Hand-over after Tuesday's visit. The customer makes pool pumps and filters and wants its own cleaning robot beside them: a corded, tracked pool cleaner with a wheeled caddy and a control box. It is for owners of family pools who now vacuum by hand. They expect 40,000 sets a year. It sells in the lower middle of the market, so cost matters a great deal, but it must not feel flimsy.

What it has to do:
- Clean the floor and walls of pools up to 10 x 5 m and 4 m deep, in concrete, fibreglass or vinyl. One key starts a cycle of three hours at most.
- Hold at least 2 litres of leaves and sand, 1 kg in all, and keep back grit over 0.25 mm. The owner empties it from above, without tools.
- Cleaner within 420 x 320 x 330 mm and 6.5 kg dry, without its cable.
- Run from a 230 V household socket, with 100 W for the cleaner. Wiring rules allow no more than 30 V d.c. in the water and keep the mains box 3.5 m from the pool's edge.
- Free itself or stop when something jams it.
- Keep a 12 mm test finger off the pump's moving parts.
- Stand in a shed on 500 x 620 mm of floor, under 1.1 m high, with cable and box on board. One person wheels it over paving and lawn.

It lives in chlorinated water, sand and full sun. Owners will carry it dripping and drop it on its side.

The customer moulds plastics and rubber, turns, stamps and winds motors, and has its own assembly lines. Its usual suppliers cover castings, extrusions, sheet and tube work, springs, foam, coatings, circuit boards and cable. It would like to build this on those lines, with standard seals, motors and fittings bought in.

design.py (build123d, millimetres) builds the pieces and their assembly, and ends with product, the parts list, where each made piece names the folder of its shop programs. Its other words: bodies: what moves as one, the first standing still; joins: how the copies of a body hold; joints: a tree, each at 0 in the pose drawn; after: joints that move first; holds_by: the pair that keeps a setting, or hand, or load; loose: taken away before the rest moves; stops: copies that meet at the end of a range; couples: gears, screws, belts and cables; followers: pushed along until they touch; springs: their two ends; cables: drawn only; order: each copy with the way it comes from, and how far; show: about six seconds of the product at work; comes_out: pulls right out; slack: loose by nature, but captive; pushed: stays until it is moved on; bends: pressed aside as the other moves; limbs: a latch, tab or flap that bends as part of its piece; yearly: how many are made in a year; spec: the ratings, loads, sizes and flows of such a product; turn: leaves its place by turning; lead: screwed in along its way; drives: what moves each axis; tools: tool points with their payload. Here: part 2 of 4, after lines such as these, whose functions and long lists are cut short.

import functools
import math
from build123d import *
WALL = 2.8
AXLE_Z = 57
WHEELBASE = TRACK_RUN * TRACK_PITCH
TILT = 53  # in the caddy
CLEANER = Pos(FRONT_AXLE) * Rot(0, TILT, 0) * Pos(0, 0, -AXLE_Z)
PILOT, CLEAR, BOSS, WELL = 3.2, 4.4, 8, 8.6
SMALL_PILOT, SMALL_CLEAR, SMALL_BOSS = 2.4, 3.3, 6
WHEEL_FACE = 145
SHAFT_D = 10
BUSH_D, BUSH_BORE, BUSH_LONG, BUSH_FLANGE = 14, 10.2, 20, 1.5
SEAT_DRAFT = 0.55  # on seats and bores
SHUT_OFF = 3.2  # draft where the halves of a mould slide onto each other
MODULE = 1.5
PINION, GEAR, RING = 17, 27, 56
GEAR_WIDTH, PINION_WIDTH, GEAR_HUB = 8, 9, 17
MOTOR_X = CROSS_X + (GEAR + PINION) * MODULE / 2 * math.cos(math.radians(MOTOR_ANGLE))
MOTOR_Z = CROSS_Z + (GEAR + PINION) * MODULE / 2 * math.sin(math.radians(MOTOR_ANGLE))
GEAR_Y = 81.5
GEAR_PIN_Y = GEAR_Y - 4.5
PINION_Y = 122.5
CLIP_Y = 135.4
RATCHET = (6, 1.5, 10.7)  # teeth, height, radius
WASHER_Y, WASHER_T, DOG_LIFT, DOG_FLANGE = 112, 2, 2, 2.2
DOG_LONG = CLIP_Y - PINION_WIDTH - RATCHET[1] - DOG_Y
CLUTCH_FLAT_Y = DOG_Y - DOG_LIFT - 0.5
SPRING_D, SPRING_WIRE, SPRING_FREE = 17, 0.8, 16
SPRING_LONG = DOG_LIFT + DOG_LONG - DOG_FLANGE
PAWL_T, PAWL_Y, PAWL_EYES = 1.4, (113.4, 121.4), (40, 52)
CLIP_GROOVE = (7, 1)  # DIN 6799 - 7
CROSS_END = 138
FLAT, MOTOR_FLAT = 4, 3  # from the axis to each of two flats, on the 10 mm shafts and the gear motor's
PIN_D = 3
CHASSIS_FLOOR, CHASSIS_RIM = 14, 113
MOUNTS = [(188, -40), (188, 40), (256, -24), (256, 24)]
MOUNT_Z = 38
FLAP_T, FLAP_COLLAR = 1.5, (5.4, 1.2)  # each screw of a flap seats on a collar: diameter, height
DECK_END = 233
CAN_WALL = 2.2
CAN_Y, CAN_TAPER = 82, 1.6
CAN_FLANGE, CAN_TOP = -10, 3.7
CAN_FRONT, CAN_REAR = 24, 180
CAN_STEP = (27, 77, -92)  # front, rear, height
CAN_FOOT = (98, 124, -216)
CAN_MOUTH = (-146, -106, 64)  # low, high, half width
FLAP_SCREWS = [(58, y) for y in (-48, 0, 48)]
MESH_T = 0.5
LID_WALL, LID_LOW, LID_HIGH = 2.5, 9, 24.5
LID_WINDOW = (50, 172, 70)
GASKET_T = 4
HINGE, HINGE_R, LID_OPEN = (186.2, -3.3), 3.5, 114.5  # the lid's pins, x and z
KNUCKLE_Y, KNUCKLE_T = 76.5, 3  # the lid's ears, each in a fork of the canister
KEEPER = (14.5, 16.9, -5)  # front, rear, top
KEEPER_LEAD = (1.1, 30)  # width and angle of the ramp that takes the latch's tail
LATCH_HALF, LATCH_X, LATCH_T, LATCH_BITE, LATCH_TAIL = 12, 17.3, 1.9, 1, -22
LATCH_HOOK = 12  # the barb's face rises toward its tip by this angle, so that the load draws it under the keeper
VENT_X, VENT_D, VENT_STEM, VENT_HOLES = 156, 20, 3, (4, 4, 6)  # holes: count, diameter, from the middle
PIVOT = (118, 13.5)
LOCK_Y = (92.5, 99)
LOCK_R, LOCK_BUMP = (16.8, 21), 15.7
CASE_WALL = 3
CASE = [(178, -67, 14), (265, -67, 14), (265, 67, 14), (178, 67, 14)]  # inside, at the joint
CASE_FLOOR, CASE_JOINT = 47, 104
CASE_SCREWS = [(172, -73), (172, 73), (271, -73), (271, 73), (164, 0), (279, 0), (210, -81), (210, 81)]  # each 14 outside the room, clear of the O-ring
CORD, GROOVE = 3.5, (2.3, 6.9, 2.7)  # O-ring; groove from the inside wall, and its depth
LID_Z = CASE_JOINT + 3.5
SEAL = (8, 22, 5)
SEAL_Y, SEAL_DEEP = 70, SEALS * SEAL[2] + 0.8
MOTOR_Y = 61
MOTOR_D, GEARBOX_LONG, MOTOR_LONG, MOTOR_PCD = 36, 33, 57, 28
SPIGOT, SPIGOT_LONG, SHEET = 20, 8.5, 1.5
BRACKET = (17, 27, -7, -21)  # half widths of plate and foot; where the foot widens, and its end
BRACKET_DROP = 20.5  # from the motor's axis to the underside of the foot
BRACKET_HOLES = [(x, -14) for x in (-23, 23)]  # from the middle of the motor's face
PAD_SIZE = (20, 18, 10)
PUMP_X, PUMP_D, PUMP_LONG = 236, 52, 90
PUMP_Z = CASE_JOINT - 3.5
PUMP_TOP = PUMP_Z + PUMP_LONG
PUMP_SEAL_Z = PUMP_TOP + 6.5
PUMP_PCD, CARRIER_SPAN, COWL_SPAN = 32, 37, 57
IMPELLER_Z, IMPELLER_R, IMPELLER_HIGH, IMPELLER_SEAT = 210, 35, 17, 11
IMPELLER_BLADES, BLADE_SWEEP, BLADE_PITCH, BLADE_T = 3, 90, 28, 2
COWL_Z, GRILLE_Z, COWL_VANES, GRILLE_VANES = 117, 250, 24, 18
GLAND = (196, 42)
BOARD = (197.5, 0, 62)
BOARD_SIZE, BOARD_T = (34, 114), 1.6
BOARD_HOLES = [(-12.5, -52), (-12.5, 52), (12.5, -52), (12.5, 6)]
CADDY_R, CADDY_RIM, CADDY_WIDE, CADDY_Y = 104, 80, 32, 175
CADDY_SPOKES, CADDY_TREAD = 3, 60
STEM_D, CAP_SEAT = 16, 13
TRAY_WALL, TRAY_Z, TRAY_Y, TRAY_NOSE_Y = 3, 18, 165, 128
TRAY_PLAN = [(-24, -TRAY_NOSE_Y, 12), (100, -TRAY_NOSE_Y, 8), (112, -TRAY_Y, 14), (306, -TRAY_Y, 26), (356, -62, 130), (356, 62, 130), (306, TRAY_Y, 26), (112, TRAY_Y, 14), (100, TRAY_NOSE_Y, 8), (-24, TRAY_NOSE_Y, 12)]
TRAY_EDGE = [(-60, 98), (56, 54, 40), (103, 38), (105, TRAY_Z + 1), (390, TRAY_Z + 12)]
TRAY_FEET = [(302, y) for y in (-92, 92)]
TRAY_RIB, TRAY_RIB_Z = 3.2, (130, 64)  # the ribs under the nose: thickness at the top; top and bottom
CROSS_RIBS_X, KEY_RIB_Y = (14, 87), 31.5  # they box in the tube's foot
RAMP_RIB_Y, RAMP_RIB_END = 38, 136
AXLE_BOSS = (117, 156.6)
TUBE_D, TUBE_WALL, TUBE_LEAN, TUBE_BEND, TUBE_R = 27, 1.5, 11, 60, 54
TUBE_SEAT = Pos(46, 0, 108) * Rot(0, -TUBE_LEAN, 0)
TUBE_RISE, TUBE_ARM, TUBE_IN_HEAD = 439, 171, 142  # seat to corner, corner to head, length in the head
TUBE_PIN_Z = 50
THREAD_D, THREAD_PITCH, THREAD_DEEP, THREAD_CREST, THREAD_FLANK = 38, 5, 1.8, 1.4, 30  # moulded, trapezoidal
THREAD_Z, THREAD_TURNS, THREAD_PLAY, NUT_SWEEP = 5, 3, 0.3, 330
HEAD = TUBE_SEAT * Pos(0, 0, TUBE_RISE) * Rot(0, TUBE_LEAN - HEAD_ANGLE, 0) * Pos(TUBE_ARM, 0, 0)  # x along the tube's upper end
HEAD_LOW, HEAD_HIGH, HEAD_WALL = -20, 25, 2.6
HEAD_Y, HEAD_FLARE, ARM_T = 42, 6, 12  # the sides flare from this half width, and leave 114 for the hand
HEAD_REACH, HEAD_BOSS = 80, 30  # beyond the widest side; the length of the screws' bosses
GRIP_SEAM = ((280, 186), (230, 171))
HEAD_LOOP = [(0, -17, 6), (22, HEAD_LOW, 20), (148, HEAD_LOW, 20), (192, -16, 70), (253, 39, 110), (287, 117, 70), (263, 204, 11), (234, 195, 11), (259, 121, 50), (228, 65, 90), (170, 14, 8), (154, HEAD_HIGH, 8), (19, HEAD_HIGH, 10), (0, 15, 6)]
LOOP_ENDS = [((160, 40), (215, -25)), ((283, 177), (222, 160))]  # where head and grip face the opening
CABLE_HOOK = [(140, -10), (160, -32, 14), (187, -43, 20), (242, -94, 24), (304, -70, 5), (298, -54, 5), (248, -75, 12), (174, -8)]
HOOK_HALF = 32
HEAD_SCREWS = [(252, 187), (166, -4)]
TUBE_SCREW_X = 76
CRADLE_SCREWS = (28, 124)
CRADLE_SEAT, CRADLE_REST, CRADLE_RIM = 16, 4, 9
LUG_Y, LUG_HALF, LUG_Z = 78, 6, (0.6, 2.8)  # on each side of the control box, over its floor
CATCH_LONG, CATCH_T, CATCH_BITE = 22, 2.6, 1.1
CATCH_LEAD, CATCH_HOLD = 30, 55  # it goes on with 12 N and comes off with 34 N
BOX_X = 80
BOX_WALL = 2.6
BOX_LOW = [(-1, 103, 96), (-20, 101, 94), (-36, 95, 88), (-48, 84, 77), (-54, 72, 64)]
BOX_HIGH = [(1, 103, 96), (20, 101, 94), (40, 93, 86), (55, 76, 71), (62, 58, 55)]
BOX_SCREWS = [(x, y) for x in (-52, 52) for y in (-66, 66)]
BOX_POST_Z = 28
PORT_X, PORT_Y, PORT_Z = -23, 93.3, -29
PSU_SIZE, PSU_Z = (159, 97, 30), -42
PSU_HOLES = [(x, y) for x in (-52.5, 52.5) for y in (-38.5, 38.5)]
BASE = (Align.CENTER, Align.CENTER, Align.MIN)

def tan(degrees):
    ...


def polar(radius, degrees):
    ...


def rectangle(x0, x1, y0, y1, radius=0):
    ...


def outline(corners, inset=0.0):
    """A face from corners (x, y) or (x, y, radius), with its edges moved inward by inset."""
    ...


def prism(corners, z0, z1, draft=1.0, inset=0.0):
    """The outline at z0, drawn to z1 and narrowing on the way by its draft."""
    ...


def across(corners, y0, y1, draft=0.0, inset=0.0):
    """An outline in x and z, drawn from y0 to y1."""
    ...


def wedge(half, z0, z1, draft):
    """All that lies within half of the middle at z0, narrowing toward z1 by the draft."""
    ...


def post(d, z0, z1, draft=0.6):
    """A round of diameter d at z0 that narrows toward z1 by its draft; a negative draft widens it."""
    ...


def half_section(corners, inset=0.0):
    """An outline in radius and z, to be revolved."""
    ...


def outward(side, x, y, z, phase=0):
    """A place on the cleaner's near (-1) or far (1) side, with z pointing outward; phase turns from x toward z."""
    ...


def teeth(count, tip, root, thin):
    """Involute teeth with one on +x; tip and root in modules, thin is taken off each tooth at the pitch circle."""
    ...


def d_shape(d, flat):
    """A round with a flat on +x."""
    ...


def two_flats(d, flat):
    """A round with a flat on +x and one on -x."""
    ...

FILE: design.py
# ---------------------------------------------------------------- gear train


def make_cross_shaft():
    """The clutch's end is at +z."""
    with BuildPart() as shaft:
        Cylinder(SHAFT_D / 2, 2 * CROSS_END)
        chamfer(shaft.edges().filter_by(GeomType.CIRCLE), 0.5)
        with BuildSketch(*[Plane.XY.offset(z) for z in (CLIP_Y, -CLIP_Y - CLIP_GROOVE[1])]):
            Circle(SHAFT_D)
            Circle(CLIP_GROOVE[0] / 2, mode=Mode.SUBTRACT)
        extrude(amount=CLIP_GROOVE[1], mode=Mode.SUBTRACT)
        with Locations(*[(s * (FLAT + 1), 0, z) for s in (-1, 1) for z in (CLUTCH_FLAT_Y, -PINION_Y - 30)]):
            Box(2, SHAFT_D, 30, align=BASE, mode=Mode.SUBTRACT)
        with Locations((0, 0, GEAR_PIN_Y)):
            Cylinder(PIN_D / 2, 20, rotation=(0, 90, 0), mode=Mode.SUBTRACT)
    return shaft.part


def cored_gear(count, hub_r, wide=GEAR_WIDTH):
    """Drafted teeth from z = 0 up, on a rim and a web that lies at the top."""
    rim_r, draft = count * MODULE / 2 - 1.25 * MODULE - 2, max(wide / PINION_WIDTH, 1)
    with BuildPart() as gear:
        loft([teeth(count, 1, 1.25, 0.1), teeth(count, 1 - 0.06 * draft, 1.25 + 0.06 * draft, 0.1 + 0.21 * draft).moved(Pos(0, 0, wide))], ruled=True)
        revolve(half_section([(hub_r, 0), (rim_r, 0), (rim_r - 0.1, wide - 2.6), (hub_r + 0.1, wide - 2.6)]), Axis.Z, mode=Mode.SUBTRACT)
    return gear.part


def make_drive_pinion():
    """Wider than the clutch pinion, since it alone drives in a turn."""
    with BuildPart() as pinion:
        add(cored_gear(PINION, 7, CLIP_Y - PINION_Y - 0.1))
        extrude(two_flats(SHAFT_D + 0.34, FLAT + 0.17), amount=CLIP_Y - PINION_Y, taper=SEAT_DRAFT, mode=Mode.SUBTRACT)
    return pinion.part


def sector(r0, r1, a0, a1):
    return Face(Wire([Edge.make_line(polar(r0, a0), polar(r1, a0)), Edge.make_three_point_arc(*[polar(r1, a) for a in (a0, (a0 + a1) / 2, a1)]), Edge.make_line(polar(r1, a1), polar(r0, a1)), Edge.make_three_point_arc(*[polar(r0, a) for a in (a1, (a0 + a1) / 2, a0)])]))


def ratchet(z):
    """Saw teeth on the face at z, whose steep flanks look clockwise."""
    count, high, radius = RATCHET
    sections = [Wire.make_polygon([(*polar(r, a), z + h) for r, h in ((6.4, -1), (radius - 0.1, -1), (radius - 0.1, top), (6.4, top))]) for a, top in ((0, high), (6, high), (48, 0.1))]
    return [Rot(0, 0, 360 * k / count) * Solid.make_loft(sections, ruled=True) for k in range(count)]


def make_clutch_pinion():
    """Free on the shaft; the dog drives it forward and slips over it in reverse."""
    with BuildPart() as pinion:
        add(cored_gear(PINION, 7, PINION_WIDTH))
        add(ratchet(PINION_WIDTH))
        add(post(BUSH_BORE + 0.15, 0, PINION_WIDTH, SEAT_DRAFT), mode=Mode.SUBTRACT)
    return pinion.part


def make_clutch_dog():
    """It slides on the shaft's flats; the spring lies round its hub."""
    with BuildPart() as dog:
        add(post(14.8, DOG_LONG, 0, 1))
        add(post(2 * RATCHET[2], DOG_LONG, DOG_LONG - DOG_FLANGE, 1))
        add(ratchet(DOG_LONG))
        extrude(two_flats(SHAFT_D + 0.42, FLAT + 0.21), amount=DOG_LONG, taper=SEAT_DRAFT, mode=Mode.SUBTRACT)
    return dog.part


def make_clutch_spring():
    with BuildPart() as spring:
        Cylinder(SPRING_D / 2, SPRING_LONG, align=BASE)
        Hole(SPRING_D / 2 - SPRING_WIRE)
    return spring.part


def make_backstop_pawl():
    """Its leaf trails over the wheel's slots, and holds the far track in reverse; the tip is at the origin."""
    with BuildPart() as pawl:
        with BuildSketch():
            Rectangle(PAWL_EYES[1], PAWL_T, align=(Align.MIN, Align.MAX))
            with Locations(*[(x, 0) for x in PAWL_EYES]):
                Circle(1.6 + PAWL_T)
                Circle(1.6, mode=Mode.SUBTRACT)
        extrude(amount=PAWL_Y[1] - PAWL_Y[0])
    return pawl.part


def cross_gear_moulding():
    with BuildPart() as gear:
        add(cored_gear(GEAR, 8))
        add(post(17, GEAR_WIDTH, GEAR_HUB, 1))
        add(post(SHAFT_D + 0.4, 0, GEAR_HUB, SEAT_DRAFT), mode=Mode.SUBTRACT)
    return gear.part


def make_cross_gear():
    with BuildPart() as gear:
        add(cross_gear_moulding())
        with Locations((0, 0, GEAR_Y + GEAR_WIDTH - GEAR_PIN_Y)):
            Cylinder(PIN_D / 2, 20, rotation=(0, 90, 0), mode=Mode.SUBTRACT)
    return gear.part


def make_motor_pinion():
    with BuildPart() as pinion:
        add(cored_gear(PINION, 6.4))
        extrude(two_flats(SEAL[0] + 0.15, MOTOR_FLAT + 0.08), amount=GEAR_WIDTH, mode=Mode.SUBTRACT)
    return pinion.part


# ---------------------------------------------------------------- motor block


def case_room():
    return prism(CASE, CASE_JOINT, CASE_FLOOR + CASE_WALL, 1)


def case_flange(z0, z1):
    with BuildPart() as flange:
        add(prism(CASE, z0, z1, 1, -GROOVE[1] - 2.3))
        for x, y in CASE_SCREWS:
            with Locations(Pos(x, y) * Rot(0, 0, math.degrees(math.atan2(-y, 221.5 - x)))):
                add(prism(rectangle(-4.8, 8, -4.8, 4.8, 4.5), z0, z1, 1))
    return flange.part


def seal_bore():
    """One pin forms the seals' seat and the bore that centres the gearbox's pilot behind them."""
    pilot, seat, mouth = (SPIGOT + 0.1) / 2, SEAL[1] / 2, SEAL_Y + SEAL_DEEP
    with BuildPart() as bore:
        revolve(half_section([(0, 64), (pilot, 64), (pilot, SEAL_Y), (seat, SEAL_Y), (seat, mouth - 0.6), (seat + 0.4, mouth), (0, mouth)]), Axis.Z)
    return outward(1, MOTOR_X, 0, MOTOR_Z) * bore.part


def make_motor_case():
    floor, foot = CASE_FLOOR + CASE_WALL, MOTOR_Z - BRACKET_DROP
    with BuildPart() as case:
        add(prism(CASE, CASE_JOINT, CASE_FLOOR, 1, -CASE_WALL))
        add(case_flange(CASE_JOINT, CASE_JOINT - 4.8))
        with Locations(*CASE_SCREWS):
            add(post(BOSS, CASE_JOINT - 4, CASE_JOINT - 13))
            add(post(PILOT, CASE_JOINT, CASE_JOINT - 11, SEAT_DRAFT), mode=Mode.SUBTRACT)
        with Locations(outward(1, MOTOR_X, 0, MOTOR_Z)):
            add(post(SEAL[1] + 6.4, 67, SEAL_Y + SEAL_DEEP, 1))
        add(case_room(), mode=Mode.SUBTRACT)
        add(seal_bore(), mode=Mode.SUBTRACT)
        add(prism(CASE, CASE_JOINT, CASE_JOINT - GROOVE[2], 0, -GROOVE[1]).cut(prism(CASE, CASE_JOINT, CASE_FLOOR, 0, -GROOVE[0])), mode=Mode.SUBTRACT)
        with Locations(*MOUNTS):  # blind, like every hole in the case
            add(post(BOSS + 0.4, CASE_FLOOR + 1, MOUNT_Z))
            add(post(BOSS - 0.6, floor - 1, floor + 1.5))
            add(post(PILOT, MOUNT_Z, MOUNT_Z + 11, SEAT_DRAFT), mode=Mode.SUBTRACT)
        with Locations(*[(MOTOR_X + x, MOTOR_Y + y) for x, y in BRACKET_HOLES]):
            add(post(SMALL_BOSS + 1, floor - 1, foot))
            add(post(SMALL_BOSS + 1, CASE_FLOOR + 1, foot - 11))
            add(post(SMALL_PILOT, foot, foot - 8.8, SEAT_DRAFT), mode=Mode.SUBTRACT)
        saddle = prism(rectangle(MOTOR_X - 17, MOTOR_X + 17, -1.3, 1.3), floor - 1, MOTOR_Z - 8, 0.6)  # under the gear motor's tail
        add(saddle.cut(outward(1, MOTOR_X, -5, MOTOR_Z) * post(MOTOR_D - 0.2, 0, 10, 0)))
        with Locations(*[(BOARD[0] + x, BOARD[1] + y) for x, y in BOARD_HOLES]):
            add(post(SMALL_BOSS + 0.4, floor - 1, BOARD[2]))
            add(post(SMALL_PILOT, BOARD[2], floor, SEAT_DRAFT), mode=Mode.SUBTRACT)
    return case.part


def make_case_cover():
    bore, top, nose = PUMP_D / 2 + 0.2, PUMP_TOP + 0.3, PUMP_SEAL_Z + SEAL_DEEP
    tower = [(0, CASE_JOINT), (bore + 4.3, CASE_JOINT), (bore + 3, top + 3, 4), (14.2, top + 3), (14, nose), (0, nose)]
    room = [(0, CASE_JOINT), (bore + 1.3, CASE_JOINT), (bore, top), (11.1, top), (11.05, PUMP_TOP + 3.5), (6, PUMP_TOP + 3.5), (6, PUMP_SEAL_Z), (SEAL[1] / 2, PUMP_SEAL_Z), (SEAL[1] / 2, nose - 0.6), (SEAL[1] / 2 + 0.4, nose), (0, nose)]
    with BuildPart() as cover:
        add(case_flange(CASE_JOINT, LID_Z))
        add(prism(CASE, CASE_JOINT, CASE_JOINT - 3, 3, 0.25).cut(prism(CASE, CASE_JOINT, CASE_JOINT - 3, 0, 2.4)).cut(prism(rectangle(PUMP_X - 18, 280, -30, 30), 90, 110, 0)))  # spigot
        with Locations((PUMP_X, 0)):
            add(Solid.revolve(half_section(tower), 360, Axis.Z))
            add(Solid.revolve(half_section(room), 360, Axis.Z), mode=Mode.SUBTRACT)
            with Locations((0, -CARRIER_SPAN), (0, CARRIER_SPAN)):
                add(post(BOSS, CASE_JOINT + 1, PUMP_Z))
                add(post(BOSS, LID_Z - 1, PUMP_Z + 15))
                add(post(PILOT, PUMP_Z, PUMP_Z + 12.5, SEAT_DRAFT), mode=Mode.SUBTRACT)
            with Locations((0, -COWL_SPAN), (0, COWL_SPAN)):
                add(post(BOSS + 0.4, LID_Z - 1, COWL_Z))
                add(post(BOSS - 0.6, CASE_JOINT + 1, CASE_JOINT - 0.5))
                add(post(PILOT, COWL_Z, COWL_Z - 11, SEAT_DRAFT), mode=Mode.SUBTRACT)
        with Locations(*CASE_SCREWS):
            add(post(CLEAR, CASE_JOINT, LID_Z, 0), mode=Mode.SUBTRACT)
        with Locations(GLAND):  # M20 cable gland
            add(post(20.4, CASE_JOINT, LID_Z, 1), mode=Mode.SUBTRACT)
    return cover.part


def make_motor_bracket():
    """The gearbox's face lies on z = 0, and the foot runs back under it."""
    low, (half, foot, shoulder, heel) = -BRACKET_DROP, BRACKET
    with BuildPart() as bracket:
        side = [(half, 0), (half, SHEET), (low, SHEET, 2 * SHEET), (low, heel), (low + SHEET, heel), (low + SHEET, 0, SHEET)]
        add(prism(side, -30, 30, 0).moved(Plane.YZ.location))
        with BuildPart(mode=Mode.INTERSECT):
            add(prism(rectangle(-half, half, -30, half, 5), shoulder - 1, 3, 0))
            add(across([(-half, 0), (-half, shoulder, 2), (-foot, shoulder, 3), (-foot, heel, 3), (foot, heel, 3), (foot, shoulder, 3), (half, shoulder, 2), (half, 0)], low - 1, low + SHEET + 0.5))
        Cylinder((SPIGOT + 0.1) / 2, 6, mode=Mode.SUBTRACT)
        with PolarLocations(MOTOR_PCD / 2, 4, 45):
            Cylinder(1.7, 6, mode=Mode.SUBTRACT)
        with Locations(*[(x, low, y) for x, y in BRACKET_HOLES]):
            Cylinder(SMALL_CLEAR / 2, 6, rotation=(90, 0, 0), mode=Mode.SUBTRACT)
    return bracket.part


def carrier_holes():
    return [(CLEAR, (0, y)) for y in (-CARRIER_SPAN, CARRIER_SPAN)] + [(4.5, (0, y)) for y in (-PUMP_PCD / 2, PUMP_PCD / 2)] + [(16.2, (0, 0))]


def carrier_outline():
    return rectangle(-13, 13, -CARRIER_SPAN - 6, CARRIER_SPAN + 6, 6)


def make_pump_carrier():
    with BuildPart() as carrier:
        extrude(outline(carrier_outline()), amount=SHEET)
        for d, at in carrier_holes():
            with Locations(at):
                Hole(d / 2)
    return carrier.part


def pad_outline():
    return rectangle(-PAD_SIZE[0] / 2, PAD_SIZE[0] / 2, -PAD_SIZE[1] / 2, PAD_SIZE[1] / 2, 3)


def make_motor_pad():
    """Under the pump's carrier, it presses the gear motor into its saddle."""
    with BuildPart() as pad:
        extrude(outline(pad_outline()), amount=PAD_SIZE[2])
    return pad.part


def helicoid(r0, r1, stations, draft=0.0):
    """A solid through radial sections (angle, z low, z high), whose outside widens upward by the draft."""
    return Solid.make_loft([Wire.make_polygon([(*polar(r, a), z) for r, z in ((r0, low), (r1, low), (r1 + (high - low) * tan(draft), high), (r0, high))]) for a, low, high in stations])


def blade_stations():
    """Angle and height along a blade of constant pitch; it lifts the water when turning clockwise, seen from above."""
    return [(BLADE_SWEEP * k / 6, 2.5 + BLADE_PITCH * BLADE_SWEEP / 360 * k / 6) for k in range(7)]


def make_impeller():
    with BuildPart() as impeller:
        with PolarLocations(0, IMPELLER_BLADES):
            add(helicoid(10.5, IMPELLER_R, [(a, z - BLADE_T / 2, z + BLADE_T / 2) for a, z in blade_stations()]))
            add(helicoid(10.7, 12.1, [(a, 0, z) for a, z in blade_stations()], 1.2))  # under a blade the hub has its draft the other way
        hub = [(0, 0), (5.6, 0), (5.8, IMPELLER_HIGH - 2.4), (9.4, IMPELLER_HIGH - 2.4), (9.6, 0), (12, 0), (11.75, IMPELLER_HIGH, 1.5), (0, IMPELLER_HIGH)]
        revolve(half_section(hub), Axis.Z)
        add(post(7.6, IMPELLER_HIGH, IMPELLER_SEAT + 2, 1), mode=Mode.SUBTRACT)
        add(post(3.4, IMPELLER_SEAT, IMPELLER_HIGH, 0), mode=Mode.SUBTRACT)
        extrude(d_shape(6.26, 2.63), amount=IMPELLER_SEAT, taper=SEAT_DRAFT, mode=Mode.SUBTRACT)
    return impeller.part


def cowling_wall(inset=0.0):
    """Radius and height of the bore, from the foot up through the bell and throat."""
    throat = IMPELLER_R + 1
    return [(48.5 - inset, COWL_Z), (46.5 - inset, 192, 10), (throat + 0.2 - inset, 206, 10), (throat - 0.25 - inset, GRILLE_Z)]


def cowling_windows():
    """Between the two legs, the way in from the canister."""
    return [across([(side * 17, COWL_Z - 1), (side * 21, 188, 8), (side * 70, 188), (side * 70, COWL_Z - 1)], -70, 70) for side in (-1, 1)]


def make_cowling():
    throat, top = IMPELLER_R + 1, 282
    bore = cowling_wall()
    skin = [(throat + 2.8, top), (throat + 3.4, 207.5, 8), (49.2, 193, 12), (51.2, COWL_Z + WALL), (62, COWL_Z + WALL), (62.1, COWL_Z)]
    with BuildPart() as cowling:
        revolve(half_section([*bore, (throat + 0.1, top), *skin]), Axis.Z)
        add(cowling_windows(), mode=Mode.SUBTRACT)
        with PolarLocations(0, COWL_VANES, 180 / COWL_VANES):  # guide vanes, which keep fingers out
            add(across([(throat + 1, 188), (48, 188), (48, 192), (throat + 2, 206), (throat + 0.7, 206)], -2, 2) & wedge(1, 207, 187, 0.8))
        with Locations((0, 0, GRILLE_Z)):  # the grille straightens the jet
            with PolarLocations(0, GRILLE_VANES):
                add(prism(rectangle(11, throat + 1, -0.8, 0.8), 0, 11, 1))
            add(Solid.revolve(half_section([(0, 9), (9.8, 9), (10, 0), (12, 0), (11.8, 11), (0, 11)]), 360, Axis.Z))
        add(across([(-50, 260), (-16, 267), (2, 271.3), (50, 276.1), (50, 290), (-50, 290)], -50, 50), mode=Mode.SUBTRACT)  # it ends close under the top cover
        with Locations((0, -COWL_SPAN), (0, COWL_SPAN)):
            add(post(CLEAR, COWL_Z, COWL_Z + WALL, 0), mode=Mode.SUBTRACT)
    return cowling.part


def make_motor_board():
    with BuildPart() as board:
        with BuildSketch():
            RectangleRounded(*BOARD_SIZE, 4)
            with Locations(*BOARD_HOLES):
                Circle(1.6, mode=Mode.SUBTRACT)
        extrude(amount=BOARD_T)
    return board.part


# ---------------------------------------------------------------- canister, in the deck's frame


def canister_profile():
    return [(CAN_FRONT, CAN_FLANGE), (CAN_STEP[0], CAN_STEP[2]), (CAN_STEP[1], CAN_STEP[2]), (CAN_FOOT[0], CAN_FOOT[2]), (CAN_FOOT[1], CAN_FOOT[2]), (CAN_REAR, CAN_FLANGE)]


def canister_body(inset):
    (x0, z0), (x1, z1), *rest, (x2, z2), (x3, z3) = canister_profile()
    above = CAN_TOP - CAN_FLANGE + 4 if inset else 0
    corners = [(x0 - 0.2 * bool(inset), z0 + above), (x1, z1), *rest, (x2, z2), (x3, z3)] + ([(x3 + 0.2, z3 + above)] if inset else [])
    return across(corners, -100, 100, 0, inset) & wedge(CAN_Y - inset + above * tan(CAN_TAPER), CAN_FLANGE + above, -230, CAN_TAPER)


def side_windows():
    return [[(32, -42), (164, -42), (146.5, -106), (86, -106), (83, -85), (33.5, -85)], [(87, -112), (145, -112), (119, -208), (103.5, -208)]]


def rear_wall():
    """The inner face of the rear wall: x runs up it from the foot, z points into the canister."""
    lean = math.degrees(math.atan2(CAN_REAR - CAN_FOOT[1], CAN_FLANGE - CAN_FOOT[2]))
    return Pos(CAN_FOOT[1], 0, CAN_FOOT[2]) * Rot(0, lean - 90, 0) * Pos(0, 0, CAN_WALL)


def side_wall(side):
    """The inner face of a side wall: x as in the deck's frame, y up it from the flange."""
    return Pos(0, side * CAN_Y, CAN_FLANGE) * Rot(90 - side * CAN_TAPER, 0, 0) * Pos(0, 0, side * CAN_WALL - MESH_T * (side < 0))


def canister_windows():
    """What the four slides draw: near, far, rear and front."""
    sides = [[across(w, side * 70, side * 110) for w in side_windows()] for side in (-1, 1)]
    along = lambda corners, x0, x1: prism(corners, x0, x1, 0).moved(Plane.YZ.location)
    rear = [along(rectangle(y0, y1, z0, z1, 2), 115, 220) & rear_wall() * prism(rectangle(-30, 250, -100, 100), -120, 0, 0) for y0, y1 in ((-68, -3), (3, 68)) for z0, z1 in ((-106, -42), (-206, -112))]
    low, high, half = CAN_MOUTH
    return *sides, rear, [along(rectangle(-half, half, low, high, 3), -20, 100)]


def knuckle(y, root, front):
    """A leaf of the lid's hinge, from the height root to round the pin; front is where it begins along x."""
    (x, z), r = HINGE, HINGE_R
    tip = z + math.copysign(r, z - root)
    lean = abs(tip - root) * tan(0.8)
    corners = [(front - lean, root), (x + r + lean, root), (x + r, tip, r - 0.1), (front, tip, (r - 0.1) * (front >= x - r))]
    return across(corners, y - KNUCKLE_T, y + KNUCKLE_T) & Pos(0, y) * wedge(KNUCKLE_T / 2 + 0.05, root, 2 * tip - root, 0.6)


def hinge_hole(side, d):
    return outward(side, HINGE[0], 0, HINGE[1]) * post(d, KNUCKLE_Y - 2 * KNUCKLE_T, 130, 0)


def barb_face(x):
    """A point of the face on which the keeper lies on the latch's barb."""
    return x, CAN_FLANGE + (KEEPER[1] - 0.1 - x) * tan(LATCH_HOOK)


def make_canister():
    with BuildPart() as canister:
        add(canister_body(0))
        add(prism(rectangle(CAN_FRONT - 6.5, CAN_REAR + 6.5, -CAN_Y - 4, CAN_Y + 4, 4), CAN_FLANGE, CAN_FLANGE + 2.5, 0))
        add(prism(rectangle(CAN_FRONT - 0.3, CAN_REAR + 0.3, -CAN_Y - 0.5, CAN_Y + 0.5), CAN_FLANGE, CAN_TOP, 0.6))
        add(canister_body(CAN_WALL), mode=Mode.SUBTRACT)
        front, rear, top = KEEPER
        add(prism(rectangle(front, CAN_FRONT + 0.5, -LATCH_HALF - 4.4, LATCH_HALF + 4.4, 1), CAN_FLANGE, top))  # a loop that keeps the lid's latch
        add(prism(rectangle(rear - 0.1, CAN_FRONT - 0.2, -LATCH_HALF - 2, LATCH_HALF + 2), top, CAN_FLANGE), mode=Mode.SUBTRACT)
        wide, angle = KEEPER_LEAD
        add(across([(rear - wide, top), (rear + 0.1, top), (rear + 0.1, top - (wide + 0.1) / tan(angle))], -LATCH_HALF - 2, LATCH_HALF + 2) & wedge(LATCH_HALF + 1, top, CAN_FLANGE, 1), mode=Mode.SUBTRACT)
        seat = [barb_face(rear), barb_face(rear - LATCH_BITE - 0.5), (rear - LATCH_BITE - 1, CAN_FLANGE - 0.5)]  # the barb hooks into it
        add(across(seat, -LATCH_HALF - 2, LATCH_HALF + 2) & wedge(LATCH_HALF + 1, CAN_FLANGE - 1, top, SHUT_OFF), mode=Mode.SUBTRACT)
        for side in (-1, 1):  # forks for the lid's ears
            for y in (KNUCKLE_Y - KNUCKLE_T - 0.3, KNUCKLE_Y + KNUCKLE_T + 0.3):
                add(knuckle(side * y, CAN_FLANGE, CAN_REAR - 1))
            add(hinge_hole(side, PIN_D), mode=Mode.SUBTRACT)
        for windows in canister_windows():
            add(windows, mode=Mode.SUBTRACT)
        floor = CAN_STEP[2] + CAN_WALL
        with Locations(*FLAP_SCREWS):
            add([post(BOSS, floor - 1, floor - 15), post(FLAP_COLLAR[0], floor, floor + FLAP_COLLAR[1], 1)])
            add(post(PILOT, floor + FLAP_COLLAR[1], floor - 13, SEAT_DRAFT), mode=Mode.SUBTRACT)
    return canister.part


def side_mesh_outline():
    corners = [(28.5, -38), (169, -38), (122, -212), (100.5, -212), (79.6, -88.5), (30, -88.5)]
    return [(x, z - CAN_FLANGE, 1) for x, z in corners]


def rear_mesh_outline():
    return [(6, -71.5, 2), (185, -73, 2), (185, 73, 2), (6, 71.5, 2)]


def make_side_mesh():
    with BuildPart() as mesh:
        extrude(outline(side_mesh_outline()), amount=MESH_T)
    return mesh.part


def make_rear_mesh():
    with BuildPart() as mesh:
        extrude(outline(rear_mesh_outline()), amount=MESH_T)
    return mesh.part


def flap_line(offset):
    """The inner face of the canister's step and sloping front, moved into the canister by offset: screws' end, knee, tip."""
    lean = math.atan2(CAN_FOOT[0] - CAN_STEP[1], CAN_STEP[2] - CAN_FOOT[2])
    z, tip = CAN_STEP[2] + CAN_WALL + offset, CAN_MOUTH[0] - 5
    x = lambda at: CAN_STEP[1] + (CAN_STEP[2] - at) * math.tan(lean) + (CAN_WALL + offset) / math.cos(lean)
    return [(FLAP_SCREWS[0][0] - 7, z), (x(z), z), (x(tip), tip)]


def make_inlet_flap():
    """The inflow swings it up, clear of the rear mesh; it lies back on the mouth and keeps the dirt in"""
    with BuildPart() as flap:
        add(across([*flap_line(0), *flap_line(FLAP_T)[::-1]], -CAN_MOUTH[2] - 5, CAN_MOUTH[2] + 5))
        with Locations(*FLAP_SCREWS):
            add(post(FLAP_COLLAR[0], CAN_STEP[2], CAN_STEP[2] + 6, 0), mode=Mode.SUBTRACT)
    return flap.part


def lid_body(inset):
    """A low tier that covers the deck and is notched round the nozzle, and the crowned window on it."""
    half = [(9, 102, 12), (120, 107.5, 900), (DECK_END - 1.5, 102.5, 8), (DECK_END - 1.5, 47, 3), (203, 37, 30), (190.5, 10, 20)]
    front, rear, wide = LID_WINDOW
    with BuildPart() as lid:
        add(prism(half + [(x, -y, r) for x, y, r in half[::-1]], 0, LID_LOW - inset, 8, inset))
        with BuildPart():
            add(prism(rectangle(front, rear, -wide, wide, 14), LID_LOW - 4, LID_HIGH + 1, 3, inset))
            with Locations((0, 0, LID_HIGH - 800)):
                Cylinder(800 - inset, 2 * DECK_END, rotation=(0, 90, 0), mode=Mode.INTERSECT)
    return lid.part


def gasket_outlines():
    grown = lambda by, r: rectangle(CAN_FRONT - by, CAN_REAR + by, -CAN_Y - by, CAN_Y + by, r)
    return grown(2.2, 3), grown(-4, 2)


def lid_pin_hole(side):
    return outward(side, PIVOT[0], 0, PIVOT[1]) * post(4.2, LID_WINDOW[2] - 4, 130, 0)


def make_clear_lid():
    under = LID_LOW - LID_WALL
    outer, inner = gasket_outlines()
    with BuildPart() as lid:
        add(lid_body(0))
        add(lid_body(LID_WALL), mode=Mode.SUBTRACT)
        add(prism(outer, under, under - 3, 0, -1.4).cut(prism(outer, under, under - 3, 0, -0.1)))  # the gasket's groove
        add(prism(inner, under, under - 3, 0, 0.1).cut(prism(inner, under, under - 3, 0, 1.4)))
        add(lid_latch())
        add(latch_window(), mode=Mode.SUBTRACT)
        with Locations((VENT_X, 0)):  # the air valve's seat, at the top of the canister
            add(post(VENT_STEM, LID_LOW, LID_HIGH + 1, 0), mode=Mode.SUBTRACT)
            with PolarLocations(VENT_HOLES[2], VENT_HOLES[0], 45):
                add(post(VENT_HOLES[1], LID_LOW, LID_HIGH + 1, 0), mode=Mode.SUBTRACT)
        for side in (-1, 1):
            add(knuckle(side * KNUCKLE_Y, under, HINGE[0] - HINGE_R))
            add(hinge_hole(side, PIN_D + 0.2), mode=Mode.SUBTRACT)
            add(prism(rectangle(PIVOT[0] + 4, PIVOT[0] + 6.2, *sorted((side * (LID_WINDOW[2] - 1.5), side * 80))), LID_LOW, PIVOT[1] + 6.5, 0.6))  # stops the raised handle
            add(prism(rectangle(PIVOT[0] - 23, PIVOT[0] + 9, *sorted((side * (LOCK_Y[0] - 1), side * (LOCK_Y[1] + 1)))), under, LID_LOW, 0), mode=Mode.SUBTRACT)
            add(lid_pin_hole(side), mode=Mode.SUBTRACT)
    return lid.part


def lid_latch():
    """Its barb hooks under the canister's keeper; a thumb presses the tail below it toward the canister, with 14 N."""
    root, barb, back = LID_LOW - LID_WALL, KEEPER[1] - LATCH_BITE, LATCH_X + LATCH_T
    corners = [(LATCH_X, root), (back, root), (back - 0.3, LATCH_TAIL), (back - 1.4, LATCH_TAIL), (LATCH_X + 0.1, CAN_FLANGE - 4), (barb, CAN_FLANGE - 0.8), barb_face(barb), barb_face(LATCH_X + 0.15)]
    return across(corners, -LATCH_HALF, LATCH_HALF) & wedge(LATCH_HALF, LID_LOW, LATCH_TAIL, SHUT_OFF)


def latch_window():
    """Over the barb, so that the mould reaches it."""
    corners = [barb_face(LATCH_X + 0.15), (LATCH_X, LID_LOW - LID_WALL), (LATCH_X, LID_LOW), (KEEPER[0] - 0.4, LID_LOW), barb_face(KEEPER[0] + 0.6)]
    return across(corners, -LATCH_HALF, LATCH_HALF) & wedge(LATCH_HALF, LID_LOW, LATCH_TAIL, SHUT_OFF)


def make_lid_gasket():
    outer, inner = gasket_outlines()
    with BuildPart() as gasket:
        extrude(outline(outer), amount=GASKET_T)
        extrude(outline(inner), amount=GASKET_T, mode=Mode.SUBTRACT)
    return gasket.part


def handle_body(inset):
    """The U that lies round the lid's window."""
    inner, outer = LID_WINDOW[2] + 1, LOCK_Y[1]
    half = [(17, outer - 6, 18), (70, outer, 60), (PIVOT[0], outer), (PIVOT[0], inner), (LID_WINDOW[0] - 6, inner, 18)]
    return prism(half + [(c[0], -c[1], *c[2:]) for c in half[::-1]], LID_LOW, PIVOT[1] + 4 - inset, 1, inset)


def between_hooks():
    return wedge(LOCK_Y[0] + 0.4, -12, 24, 0.6)


def lock_hook(side):
    """Folded, it lies under a bridge of the deck, straight below the pivot; the bump at its tip has sprung past the bridge."""
    inner, outer = LOCK_R
    bump = outline([polar(r, -side * a) for r, a in ((inner + 0.1, 277), (LOCK_BUMP, 285), (LOCK_BUMP, 288), (inner + 0.1, 294), (inner + 2, 286))])
    parts = [Solid.extrude(face, (0, 0, LOCK_Y[1] - LOCK_Y[0] - 0.4)) for face in (sector(inner, outer, *sorted((-side * 172, -side * 294))), bump)]
    return (outward(side, PIVOT[0], LOCK_Y[0], PIVOT[1]) * parts[0].fuse(parts[1])).cut(between_hooks())


def make_canister_handle():
    (x, z), inner = PIVOT, LID_WINDOW[2]
    barrel = Solid.revolve(half_section([(0, inner + 0.5), (3.8, inner + 0.8), (3.8, LOCK_Y[1] + 0.2), (0, LOCK_Y[1] + 0.2)]), 360, Axis.Z)
    with BuildPart() as handle:
        add(handle_body(0))
        add(handle_body(2.4), mode=Mode.SUBTRACT)
        for side in (-1, 1):
            add(lock_hook(side))
            add(prism(rectangle(x - 22, x - 1, *sorted((side * (LOCK_Y[0] - 0.4), side * (LOCK_Y[1] - 1.4)))), z + 3, LID_LOW, 1))
            add(across([(x - 3.6, z - 0.6), (x - 1, z - 0.6), (x - 1, z + 3), (x - 4.3, z + 3)], side * (inner + 2), side * (LOCK_Y[1] - 1)))
            add(across(rectangle(x - 15.5, x - 6, LID_LOW + 2, z + 1.8, 1), side * LOCK_Y[1], side * (LOCK_Y[0] + 2.6), 1), mode=Mode.SUBTRACT)
            with Locations(outward(side, x, 0, z)):
                add(barrel)
                add(post(4, inner, LOCK_Y[1] + 1, 0), mode=Mode.SUBTRACT)
            add(across([(x - 5, LID_LOW - 1), (x - 5, LID_LOW), (x, z - 3.6), (x + 1, LID_LOW - 1)], side * 65, side * 100), mode=Mode.SUBTRACT)
    return handle.part


# ---------------------------------------------------------------- caddy


def in_product(x, z):
    """Where a point of the cleaner's side view lies in the product's."""
    point = (CLEANER * Pos(x, 0, z)).position
    return point.X, point.Z


def tray_body(inset):
    """Humps for the axle and the tube, a cradle and a ramp for the cleaner, cheeks beside its tracks and a horn behind it."""
    rest, seat = in_product(WHEELBASE, AXLE_Z), lambda x: ((p := (TUBE_SEAT * Pos(x, 0, 0)).position).X, p.Z)
    low = rest[1] - AXLE_Z
    corner = (rest[0] - AXLE_Z * tan(TILT / 2), low)
    deck = [(-60, -20), (380, -20), (380, 88), (292, 92, 4), (rest[0] + AXLE_Z * tan(27), low, AXLE_Z - 0.01), (*corner, AXLE_Z - 0.01), (*in_product(WHEELBASE - 22, 0), 5), (156, 64, 8), (132, 64, 10), (*seat(48), 12), seat(-110)]
    humps = [(-60, -20), (150, -20), (136, 66), (100, 100, 30), (24, 126, 40), (-60, 116)]
    cheeks = [(90, -20), (340, -20), (340, 76), (296, 102, 40), (246, 136, 70), (136, 69, 4), (90, 110)]
    horn = [(290, -20), (380, -20), (354, 62, 80), (341, 124, 10), (318, 124, 6)]
    ramp = [(96, -20), (236, -20), in_product(286, CHASSIS_FLOOR), (*in_product(164, CHASSIS_FLOOR), 5), (128, 160, 8), (110, 90)]
    beyond = lambda y: across(rectangle(-70, 390, -30, 200), -200, 200).cut(wedge(y + inset + 3.5, 200, -30, 1.2))
    with BuildPart() as tray:
        add(across(deck, -200, 200, 0, inset))
        add(across(humps, -200, 200, 0, inset) & beyond(88))
        add(across(cheeks, -200, 200, 0, inset) & beyond(WHEEL_FACE + 1.5))
        add(across(horn, -200, 200, 0, inset) & wedge(112 - inset, -30, 200, 5))
        add(across(ramp, -200, 200, 0, inset) & wedge(44 - inset, -30, 200, 3))
        add(prism(TRAY_PLAN, TRAY_Z - 2 * bool(inset), 200, 2.5, inset), mode=Mode.INTERSECT)
    return tray.part


def under_tray():
    return across([(-60, -30), *TRAY_EDGE, (390, -30)], -200, 200)


def axle_bore(side):
    return outward(side, 0, 0, CADDY_R) * post(STEM_D + 0.05, AXLE_BOSS[0], AXLE_BOSS[1] + 40, -SEAT_DRAFT)


def tray_rib(x0, x1, y0, y1):
    return prism(rectangle(x0, x1, y0, y1), *TRAY_RIB_Z, 0.6).cut(under_tray())

def make_tray():
    half, rear = TRAY_RIB / 2, CROSS_RIBS_X[1]
    with BuildPart() as tray:
        add(tray_body(0))
        add(tray_body(TRAY_WALL), mode=Mode.SUBTRACT)
        with BuildPart(mode=Mode.PRIVATE) as inside:
            with Locations(*TRAY_FEET):  # hollow feet
                add(post(16, 0, 110, -0.6))
                add(post(12, 0, 110, 0.6), mode=Mode.SUBTRACT)
            for x in CROSS_RIBS_X:  # from wall to wall; each axle boss is carried between the front one and the nose
                add(tray_rib(x - half, x + half, -TRAY_NOSE_Y - 2, TRAY_NOSE_Y + 2))
            for y in (-KEY_RIB_Y, KEY_RIB_Y):  # ribs that key the tube's foot
                add(tray_rib(-30, rear, y - half, y + half))
            for y in (-RAMP_RIB_Y, RAMP_RIB_Y):  # they carry the load on into the ramp's side walls
                add(tray_rib(rear, RAMP_RIB_END, y - half, y + half))
            add(tray_body(TRAY_WALL / 2).fuse(prism(rectangle(280, 320, -110, 110), 0, TRAY_Z, 0)), mode=Mode.INTERSECT)
        add(under_tray(), mode=Mode.SUBTRACT)
        add(inside.part)
        for side in (-1, 1):
            with Locations(outward(side, 0, 0, CADDY_R)):
                add(post(STEM_D + 7.6, TRAY_NOSE_Y - 5.6, AXLE_BOSS[1], 0.8))
            add(axle_bore(side), mode=Mode.SUBTRACT)
        with Locations((TUBE_SEAT * Pos(0, 0, -TRAY_WALL / 2)).position):
            Cylinder(THREAD_D / 2 + 0.7, 16, mode=Mode.SUBTRACT)
        with Locations(*[(x, y, 60) for x in (144, in_product(WHEELBASE, AXLE_Z)[0]) for y in (-80, 80)]):  # drains
            Cylinder(4, 14, mode=Mode.SUBTRACT)
    return tray.part


def thread_ridge(crest, root, z, turns):
    """A right-handed ridge that starts on +x at the height z; it runs 0.4 into the wall at its root."""
    root += math.copysign(0.4, root - crest)
    tip, base = THREAD_CREST / 2, THREAD_CREST / 2 + abs(root - crest) * tan(THREAD_FLANK)
    section = half_section([(root, z - base), (crest, z - tip), (crest, z + tip), (root, z + base)])
    return Solid.sweep(section, Edge.make_helix(THREAD_PITCH, turns * THREAD_PITCH, crest, (0, 0, z)), is_frenet=True)


def nut_thread_z():
    """Tightened, the nut's ridge bears on the underside of the foot's."""
    return THREAD_Z + THREAD_PITCH - THREAD_CREST - (THREAD_DEEP - THREAD_PLAY) * tan(THREAD_FLANK) - 0.02


def make_tube_foot():
    """Put through the tray from below; z = 0 is the tray's seat"""
    top, crest, root = TUBE_PIN_Z + 8, THREAD_D / 2, THREAD_D / 2 - THREAD_DEEP
    with BuildPart() as foot:
        add(prism(rectangle(-29, 29, -29, 29, 4), -TRAY_WALL, -TRAY_WALL - 4, 1))
        revolve(half_section([(0, -4), (crest, -4), (crest, -1.8), (root, -0.8), (root, 26), (16.6, 28), (16.25, top), (0, top)]), Axis.Z)
        for turn in range(THREAD_TURNS):
            add(thread_ridge(crest, root, THREAD_Z + turn * THREAD_PITCH, 1))
        add(post(TUBE_D + 0.35, -TRAY_WALL, top, -0.52), mode=Mode.SUBTRACT)
        add(post(18, -TRAY_WALL, -TRAY_WALL - 4, 1), mode=Mode.SUBTRACT)
        with Locations((0, 0, TUBE_PIN_Z)):
            Cylinder(2.5, 40, rotation=(90, 0, 0), mode=Mode.SUBTRACT)
    return foot.part


def make_hand_nut():
    """Its thread is short of a full turn, so that it draws straight from the mould."""
    r, high, z = THREAD_D / 2 + THREAD_PLAY, 40, nut_thread_z()
    with BuildPart() as nut:
        revolve(half_section([(r + 0.15, 0), (27, 0), (26.9, 3.5), (r + 2.8, 3.5), (r + 2.4, high, 1), (r + 0.3, high), (r, z + THREAD_PITCH + 2), (r, z - 2.2)]), Axis.Z)
        add(thread_ridge(r - THREAD_DEEP, r, z, NUT_SWEEP / 360))
        with PolarLocations(0, 8):  # grip ribs
            add(across([(r + 1.5, 3), (26.5, 3), (24.5, high - 6, 3), (r + 1.5, high - 3)], -2, 2) & wedge(1.5, 0, high, 0.7))
    return nut.part


def tube_straights():
    back = TUBE_R * tan(TUBE_BEND / 2)
    return TUBE_RISE + TRAY_WALL - back, TUBE_ARM + TUBE_IN_HEAD - back


def make_caddy_tube():
    """It stands on z = 0 and bends toward +x."""
    first, second = tube_straights()
    head = Pos(0, 0, TRAY_WALL) * TUBE_SEAT.inverse() * HEAD
    with BuildPart() as tube:
        with BuildLine(Plane.XZ) as path:
            stem = Line((0, 0), (0, first))
            bend = JernArc((0, first), (0, 1), TUBE_R, -TUBE_BEND)
            PolarLine((TUBE_R - polar(TUBE_R, TUBE_BEND)[0], first + polar(TUBE_R, TUBE_BEND)[1]), second, 90 - TUBE_BEND)
        with BuildSketch():
            Circle(TUBE_D / 2)
            Circle(TUBE_D / 2 - TUBE_WALL, mode=Mode.SUBTRACT)
        sweep(path=path.line)
        with Locations((0, 0, TUBE_PIN_Z + TRAY_WALL)):
            Cylinder(2.5, 40, rotation=(90, 0, 0), mode=Mode.SUBTRACT)
        with Locations(*[head * Pos(x, 0, 0) for x in CRADLE_SCREWS], head * Pos(TUBE_SCREW_X, 0, 0) * Rot(90, 0, 0)):
            Cylinder(2.25, 40, mode=Mode.SUBTRACT)
    return tube.part


def head_y(x):
    return HEAD_Y + x * tan(HEAD_FLARE)


def between_sides(inset):
    return prism([(x, side * (head_y(x) - inset)) for x, side in ((-30, -1), (340, -1), (340, 1), (-30, 1))], -150, 260, 0)


def head_body(side, inset):
    """One half of the caddy's handle with head and cable hook, in the head's frame; a room is open at the joint."""
    loop, hook = (across(HEAD_LOOP, 0, side * HEAD_REACH, 0.8, inset) & between_sides(inset)).solid(), across(CABLE_HOOK, 0, side * (HOOK_HALF - inset), 0.8, inset)
    parts = [solid.fillet(edge - inset, max(solid.faces(), key=lambda face: side * face.normal_at().Y).edges()) for solid, edge in ((loop, 5), (hook, 4.4))]
    return parts[0].fuse(parts[1])


def loop_window(side):
    """The opening of the loop, between the head and the grip."""
    return across([*LOOP_ENDS[0], (330, 40), (330, 180), *LOOP_ENDS[1]], 0, side * HEAD_REACH, 3.2) & between_sides(ARM_T)


def head_notches(side):
    """Openings at the joint for the tube, and for the posts of cradle and trim."""
    tube = post(TUBE_D + 0.4, -5, TUBE_IN_HEAD + 1, 0).moved(Rot(0, 90, 0))
    return [tube, *[Pos(x, 0, 0) * post(d, 0, z, 0) for x in CRADLE_SCREWS for d, z in ((14.4, 40), (BOSS + 1, -40))]]


def head_screws(side):
    """Each screw's place, and the y at which this half's boss or well ends."""
    return [*[((x, z), HEAD_BOSS + HEAD_WALL - head_y(x)) for x, z in HEAD_SCREWS], ((TUBE_SCREW_X, 0), side * TUBE_D / 2)]


def head_half(side):
    """The near half has the screws' bosses, the far half their wells."""
    with BuildPart() as half:
        add(head_body(side, 0))
        add(head_body(side, HEAD_WALL), mode=Mode.SUBTRACT)
        add(across(strip(*GRIP_SEAM, 0, 0.6), side * HEAD_REACH, 0).cut(between_sides(0.5)), mode=Mode.SUBTRACT)
        with BuildPart(mode=Mode.PRIVATE) as ribs:
            for a, b in LOOP_ENDS:
                add(head_rib(side, a, b, 1.2))
            for x in (10, 50, 102, 138):  # saddles for the tube
                add(head_rib(side, (x, -30), (x, 30), 0))
            add(head_body(side, HEAD_WALL / 2), mode=Mode.INTERSECT)
        add(ribs.part)
        add(loop_window(side), mode=Mode.SUBTRACT)
        add(head_notches(side), mode=Mode.SUBTRACT)
        for (x, z), end in head_screws(side):
            with Locations(outward(1, x, 0, z)):
                if side < 0:
                    add(post(BOSS - 0.4, end, 1.3 - head_y(x), -0.6))
                    add(post(PILOT, end, HEAD_WALL - head_y(x), SEAT_DRAFT), mode=Mode.SUBTRACT)
                else:
                    add(post(WELL + 4.6, end, head_y(x) - 1.3, -0.6))
                    add(post(WELL + 0.2, end + 2.5, HEAD_REACH, -0.6), mode=Mode.SUBTRACT)
                    add(post(CLEAR, end, HEAD_REACH, 0), mode=Mode.SUBTRACT)
    return half.part


def strip(a, b, aside, half):
    """The corners of a strip from a to b, moved to the right by aside."""
    along = (Vector(b) - Vector(a)).normalized()
    right = Vector(along.Y, -along.X)
    return [(p.X, p.Y) for p in (Vector(end) + right * (aside + off) for end, off in ((a, -half), (b, -half), (b, half), (a, half)))]


def head_rib(side, a, b, aside):
    return across(strip(a, b, aside, 1.65), side * HEAD_REACH, 0, SEAT_DRAFT)


def make_handle_near_half():
    with BuildPart() as half:
        add(head_half(-1))
    return half.part


def make_handle_far_half():
    with BuildPart() as half:
        add(head_half(1))
    return half.part


def trim_body(inset):
    plan = [(19, -39, 10), (140, -45, 12), (140, 45, 12), (19, 39, 10)]
    return prism(plan, HEAD_LOW, HEAD_LOW - 9 + inset, 25, inset * 1.1) & prism(plan, HEAD_LOW, HEAD_LOW - 10, 1, 0.6)


def make_head_trim():
    with BuildPart() as trim:
        add(trim_body(0))
        add(trim_body(2.4), mode=Mode.SUBTRACT)
        with Locations(*[(x, 0) for x in CRADLE_SCREWS]):
            add(post(BOSS + 0.2, HEAD_LOW - 7.5, -TUBE_D / 2))
            add(post(PILOT, -TUBE_D / 2, HEAD_LOW - 6, SEAT_DRAFT), mode=Mode.SUBTRACT)
    return trim.part


def cradle_body(inset):
    """A dish round the bottom of the control box, about the box's middle, with z = 0 on the caddy's head."""
    plan = rectangle(-89, 89, -82, 82, 45)
    return prism(plan, CRADLE_RIM, inset, 40, inset * 1.5) & prism(plan, CRADLE_RIM, -1, 1, 1)


def cradle_rail(side):
    """Beside the head, with a round foot at its lower end."""
    corners = [(-7, CRADLE_RIM - 1), (-6.6, -9, 7.5), (9, -9, 7.5), (9.2, -1), (11, -1), (15, -9, 3), (126, -9, 3), (136, 1), (136, CRADLE_RIM - 1)]
    return Pos(-BOX_X, side * (HEAD_Y + 2.1)) * Rot(0, 0, side * HEAD_FLARE) * (across(corners, -2, 2) & wedge(1.6, CRADLE_RIM, -10, 1.5))


def catch_gap(side):
    return prism(rectangle(-LUG_HALF - 1.8, CATCH_LONG + 0.3, *sorted((side * 71.2, side * 95))), -1, CRADLE_RIM + 1, SHUT_OFF)


def box_catch(side):
    """An arm in the rim, which springs outward; its barb lies on the control box's lug."""
    inner, tip, lug = LUG_Y + 0.3, LUG_Y - CATCH_BITE, CRADLE_REST + LUG_Z[1] - 0.1
    ramp = lambda y: (y, lug + (LUG_Y - y) / tan(CATCH_HOLD))
    barb = [(tip - 0.05, CRADLE_RIM), ramp(tip), ramp(inner + 0.5), (inner + 0.5, CRADLE_RIM)]
    arm = prism(rectangle(-LUG_HALF + 0.5, CATCH_LONG + 1, *sorted((side * inner, side * (inner + CATCH_T)))), CRADLE_RIM, 0, 0.6)
    return arm.fuse(prism([(side * y, z) for y, z in barb], 1 - LUG_HALF, LUG_HALF - 1, 0).moved(Plane.YZ.location))


def make_box_cradle():
    with BuildPart() as cradle:
        add(cradle_body(0))
        add(cradle_body(WALL), mode=Mode.SUBTRACT)
        window = rectangle(-36, 28, -40, 40, 5)
        add(prism(window, 1, CRADLE_REST, 1, -WALL))  # the box lies on the rim of the opening
        add(prism(window, -1, CRADLE_REST + 1, 0.6), mode=Mode.SUBTRACT)
        with Locations(*BOX_SCREWS):  # pegs that enter the box's screw wells
            add(post(WELL + 0.2, 1, 25, 1))
            add(post(3.6, 25, WALL), mode=Mode.SUBTRACT)
        with Locations(*[(x - BOX_X, 0) for x in CRADLE_SCREWS]):
            add(post(14, 1, TUBE_D / 2 - HEAD_HIGH, 1))
            add(post(WELL + 0.4, WALL, CRADLE_SEAT - HEAD_HIGH, 1), mode=Mode.SUBTRACT)
            add(post(CLEAR, 0, -14, 0), mode=Mode.SUBTRACT)
        for side in (-1, 1):
            add(cradle_rail(side).cut(cradle_body(WALL)))
            add(prism(rectangle(CATCH_LONG - 1, CATCH_LONG + 3, *sorted((side * 70, side * (LUG_Y + 0.3 + CATCH_T)))), CRADLE_RIM, 0, 0.6).cut(cradle_body(WALL)))
            add(catch_gap(side), mode=Mode.SUBTRACT)
            add(box_catch(side))
    return cradle.part


def wheel_window(inset):
    """A lens between two spokes, widening toward the face."""
    with BuildPart() as window:
        add(post(2 * (67 + inset), -CADDY_WIDE / 2, CADDY_WIDE / 2, -3))
        with Locations((-98, 0)):
            add(post(2 * (64 + inset), -CADDY_WIDE / 2, CADDY_WIDE / 2, -4), mode=Mode.INTERSECT)
    return window.part


def wheel_body(inset):
    half = CADDY_WIDE / 2
    profile = [(-9, -half - 9), (CADDY_RIM + 0.3, -half - 9), (CADDY_RIM - 0.3, half), (73, half, 4), (69, half - 6, 6), (34, half, 60), (23, half), (22.4, CAP_SEAT), (-9, CAP_SEAT)]
    with BuildPart() as wheel:
        revolve(half_section(profile, inset) & half_section(rectangle(0, 99, -half, 40)), Axis.Z)
        with PolarLocations(0, CADDY_SPOKES):
            add(wheel_window(inset), mode=Mode.SUBTRACT)
    return wheel.part


def make_caddy_wheel():
    half = CADDY_WIDE / 2
    with BuildPart() as wheel:
        add(wheel_body(0))
        add(wheel_body(WALL), mode=Mode.SUBTRACT)
        add(post(STEM_D + 7, CAP_SEAT - 1, -half - 2, 0.8))
        add(post(STEM_D + 0.85, -half - 2, half, SEAT_DRAFT), mode=Mode.SUBTRACT)
        with PolarLocations(0, CADDY_SPOKES):  # a flute along each spoke
            with Locations(Pos(50, 0, half - 2.8) * Rot(0, 9.7, 0)):
                add(prism(rectangle(-17, 15, -6.5, 6.5, 6), 1, -1.1, 45), mode=Mode.SUBTRACT)
    return wheel.part


def make_caddy_tyre():
    half = CADDY_WIDE / 2
    with BuildPart() as tyre:
        revolve(half_section([(CADDY_RIM + 0.17, -half), (CADDY_RIM + 8, -half - 1.5, 8), (CADDY_R, -half - 0.5, 11), (CADDY_R, half + 0.5, 11), (CADDY_RIM + 8, half + 1.5, 8), (CADDY_RIM - 0.3, half)]), Axis.Z)
        with PolarLocations(0, CADDY_TREAD, 3):  # grooves over both shoulders
            for way in (-1, 1):
                add(across([(CADDY_R + 1, way * 3), (CADDY_R - 1, way * 4), (CADDY_R - 1.4, way * (half - 1.2), 9), (CADDY_R - 13, way * (half + 0.2)), (CADDY_R - 14, way * (half + 4)), (CADDY_R + 1, way * (half + 4))], -1, 1), mode=Mode.SUBTRACT)
    return tyre.part


def stem_sizes():
    """Along the stem from the cap's seat: the clip's groove, and the tip."""
    groove = TRAY_NOSE_Y - 7.6 - CADDY_Y - CAP_SEAT - 0.4
    return groove, groove - 8


def make_hub_cap():
    """Its hollow stem is the wheel's axle."""
    groove, tip = stem_sizes()
    r = STEM_D / 2
    profile = [(0, 4.4), (10.4, 4.25), (11.2, 3.6), (21, 3, 2), (21, 0.25), (r, 0), (r, groove), (r - 1.8, groove), (r - 1.8, groove - 3.2), (r, groove - 3.2), (r, tip + 1.5), (r - 1.2, tip), (5, tip), (4.2, 1.6), (0, 1.6)]
    with BuildPart() as cap:
        revolve(half_section(profile), Axis.Z)
    return cap.part


def make_locking_clip():
    r = STEM_D / 2 - 1.7
    with BuildPart() as clip:
        with BuildSketch():
            Circle(11.5)
            with Locations((-13, 0)):
                RectangleRounded(12, 10, 3)
            Circle(r, mode=Mode.SUBTRACT)
            Polygon((0, 0.5 - r), (5, 0.5 - r), (12, -r - 1.5), (12, r + 1.5), (5, r - 0.5), (0, r - 0.5), align=None, mode=Mode.SUBTRACT)
        extrude(amount=3)
    return clip.part


# ---------------------------------------------------------------- control box


def box_wire(z, long, wide):
    """A rounded square, a little narrower at its lower end."""
    row = []
    for c, s in (polar(1, a) for a in range(0, 360, 15)):
        r = (abs(c) ** 3.6 + abs(s) ** 3.6) ** (-1 / 3.6)
        row.append((long * r * c, wide * r * s * (1 + 0.03 * r * c), z))
    return Wire([Edge.make_spline(row, periodic=True, parameters=list(range(25)))])


def port_pad(top):
    return [(PORT_X - 18.7, top), (PORT_X + 18.7, top), (PORT_X + 18, PORT_Z - 18, 17), (PORT_X - 18, PORT_Z - 18, 17)]


@functools.cache
def box_body(way, inset):
    """The upper (1) or lower (-1) half; the lower has a flat for the socket and one for the mains lead."""
    rows, wires = BOX_HIGH if way > 0 else BOX_LOW, []
    for k, (z, long, wide) in enumerate(rows):
        before, after = rows[max(k - 1, 0)], rows[min(k + 1, len(rows) - 1)]
        lean = math.atan2(before[1] - after[1], abs(after[0] - before[0]))
        up, side = (1, 0.3) if k == len(rows) - 1 else (math.sin(lean) * bool(k), math.cos(lean))
        wires.append(box_wire(z - way * inset * up, long - inset * side, wide - inset * side))
    solid = Solid.make_loft(wires)
    if way < 0:
        solid = solid.fuse(across(port_pad(inset - 2), inset - PORT_Y, PORT_Y - inset, 0, inset))
    return solid


def port_holes():
    return [outward(side, PORT_X, 0, PORT_Z) * post(d, PORT_Y - BOX_WALL - 1, PORT_Y, 0).fuse(post(d + 10, PORT_Y, 140, 0)) for side, d in ((-1, 20.4), (1, 16.4))]


def box_lug(side):
    """The cradle's catch rides up its lead-in and lies on its top"""
    low, top = (BOX_LOW[-1][0] + z for z in LUG_Z)
    lead = CATCH_BITE / tan(CATCH_LEAD)
    corners = [(60, low), (LUG_Y - CATCH_BITE, low), (LUG_Y, low + lead), (LUG_Y, top - 0.1), (60, top + 0.2)]
    return prism([(side * y, z) for y, z in corners], -LUG_HALF, LUG_HALF, 0).moved(Plane.YZ.location)


def make_box_bottom():
    floor = BOX_LOW[-1][0]
    with BuildPart() as bottom:
        add(box_body(-1, 0))
        add(box_body(-1, BOX_WALL), mode=Mode.SUBTRACT)
        with BuildPart(mode=Mode.PRIVATE) as wells:
            with Locations(*BOX_SCREWS):
                add(post(WELL + 4.4, BOX_POST_Z, floor, -0.6))
            add(box_body(-1, BOX_WALL / 2).fuse(prism(rectangle(-70, 70, -80, 80), -3, BOX_POST_Z + 2, 0)), mode=Mode.INTERSECT)
        add(wells.part)
        with Locations(*BOX_SCREWS):
            add(post(WELL - 0.4, BOX_POST_Z - 2.5, floor - 1, -0.6), mode=Mode.SUBTRACT)
            add(post(CLEAR, 0, BOX_POST_Z, 0), mode=Mode.SUBTRACT)
        with Locations(*PSU_HOLES):  # the supply's seats, with the screws' heads sunk in
            add(post(11.6, floor + 1, PSU_Z, 1))
            add(post(6.9, floor, PSU_Z - 2.2, 1), mode=Mode.SUBTRACT)
            add(post(3.4, floor, PSU_Z, 0), mode=Mode.SUBTRACT)
        add(port_holes(), mode=Mode.SUBTRACT)
        add([box_lug(side).cut(box_body(-1, BOX_WALL / 2)) for side in (-1, 1)])
    return bottom.part
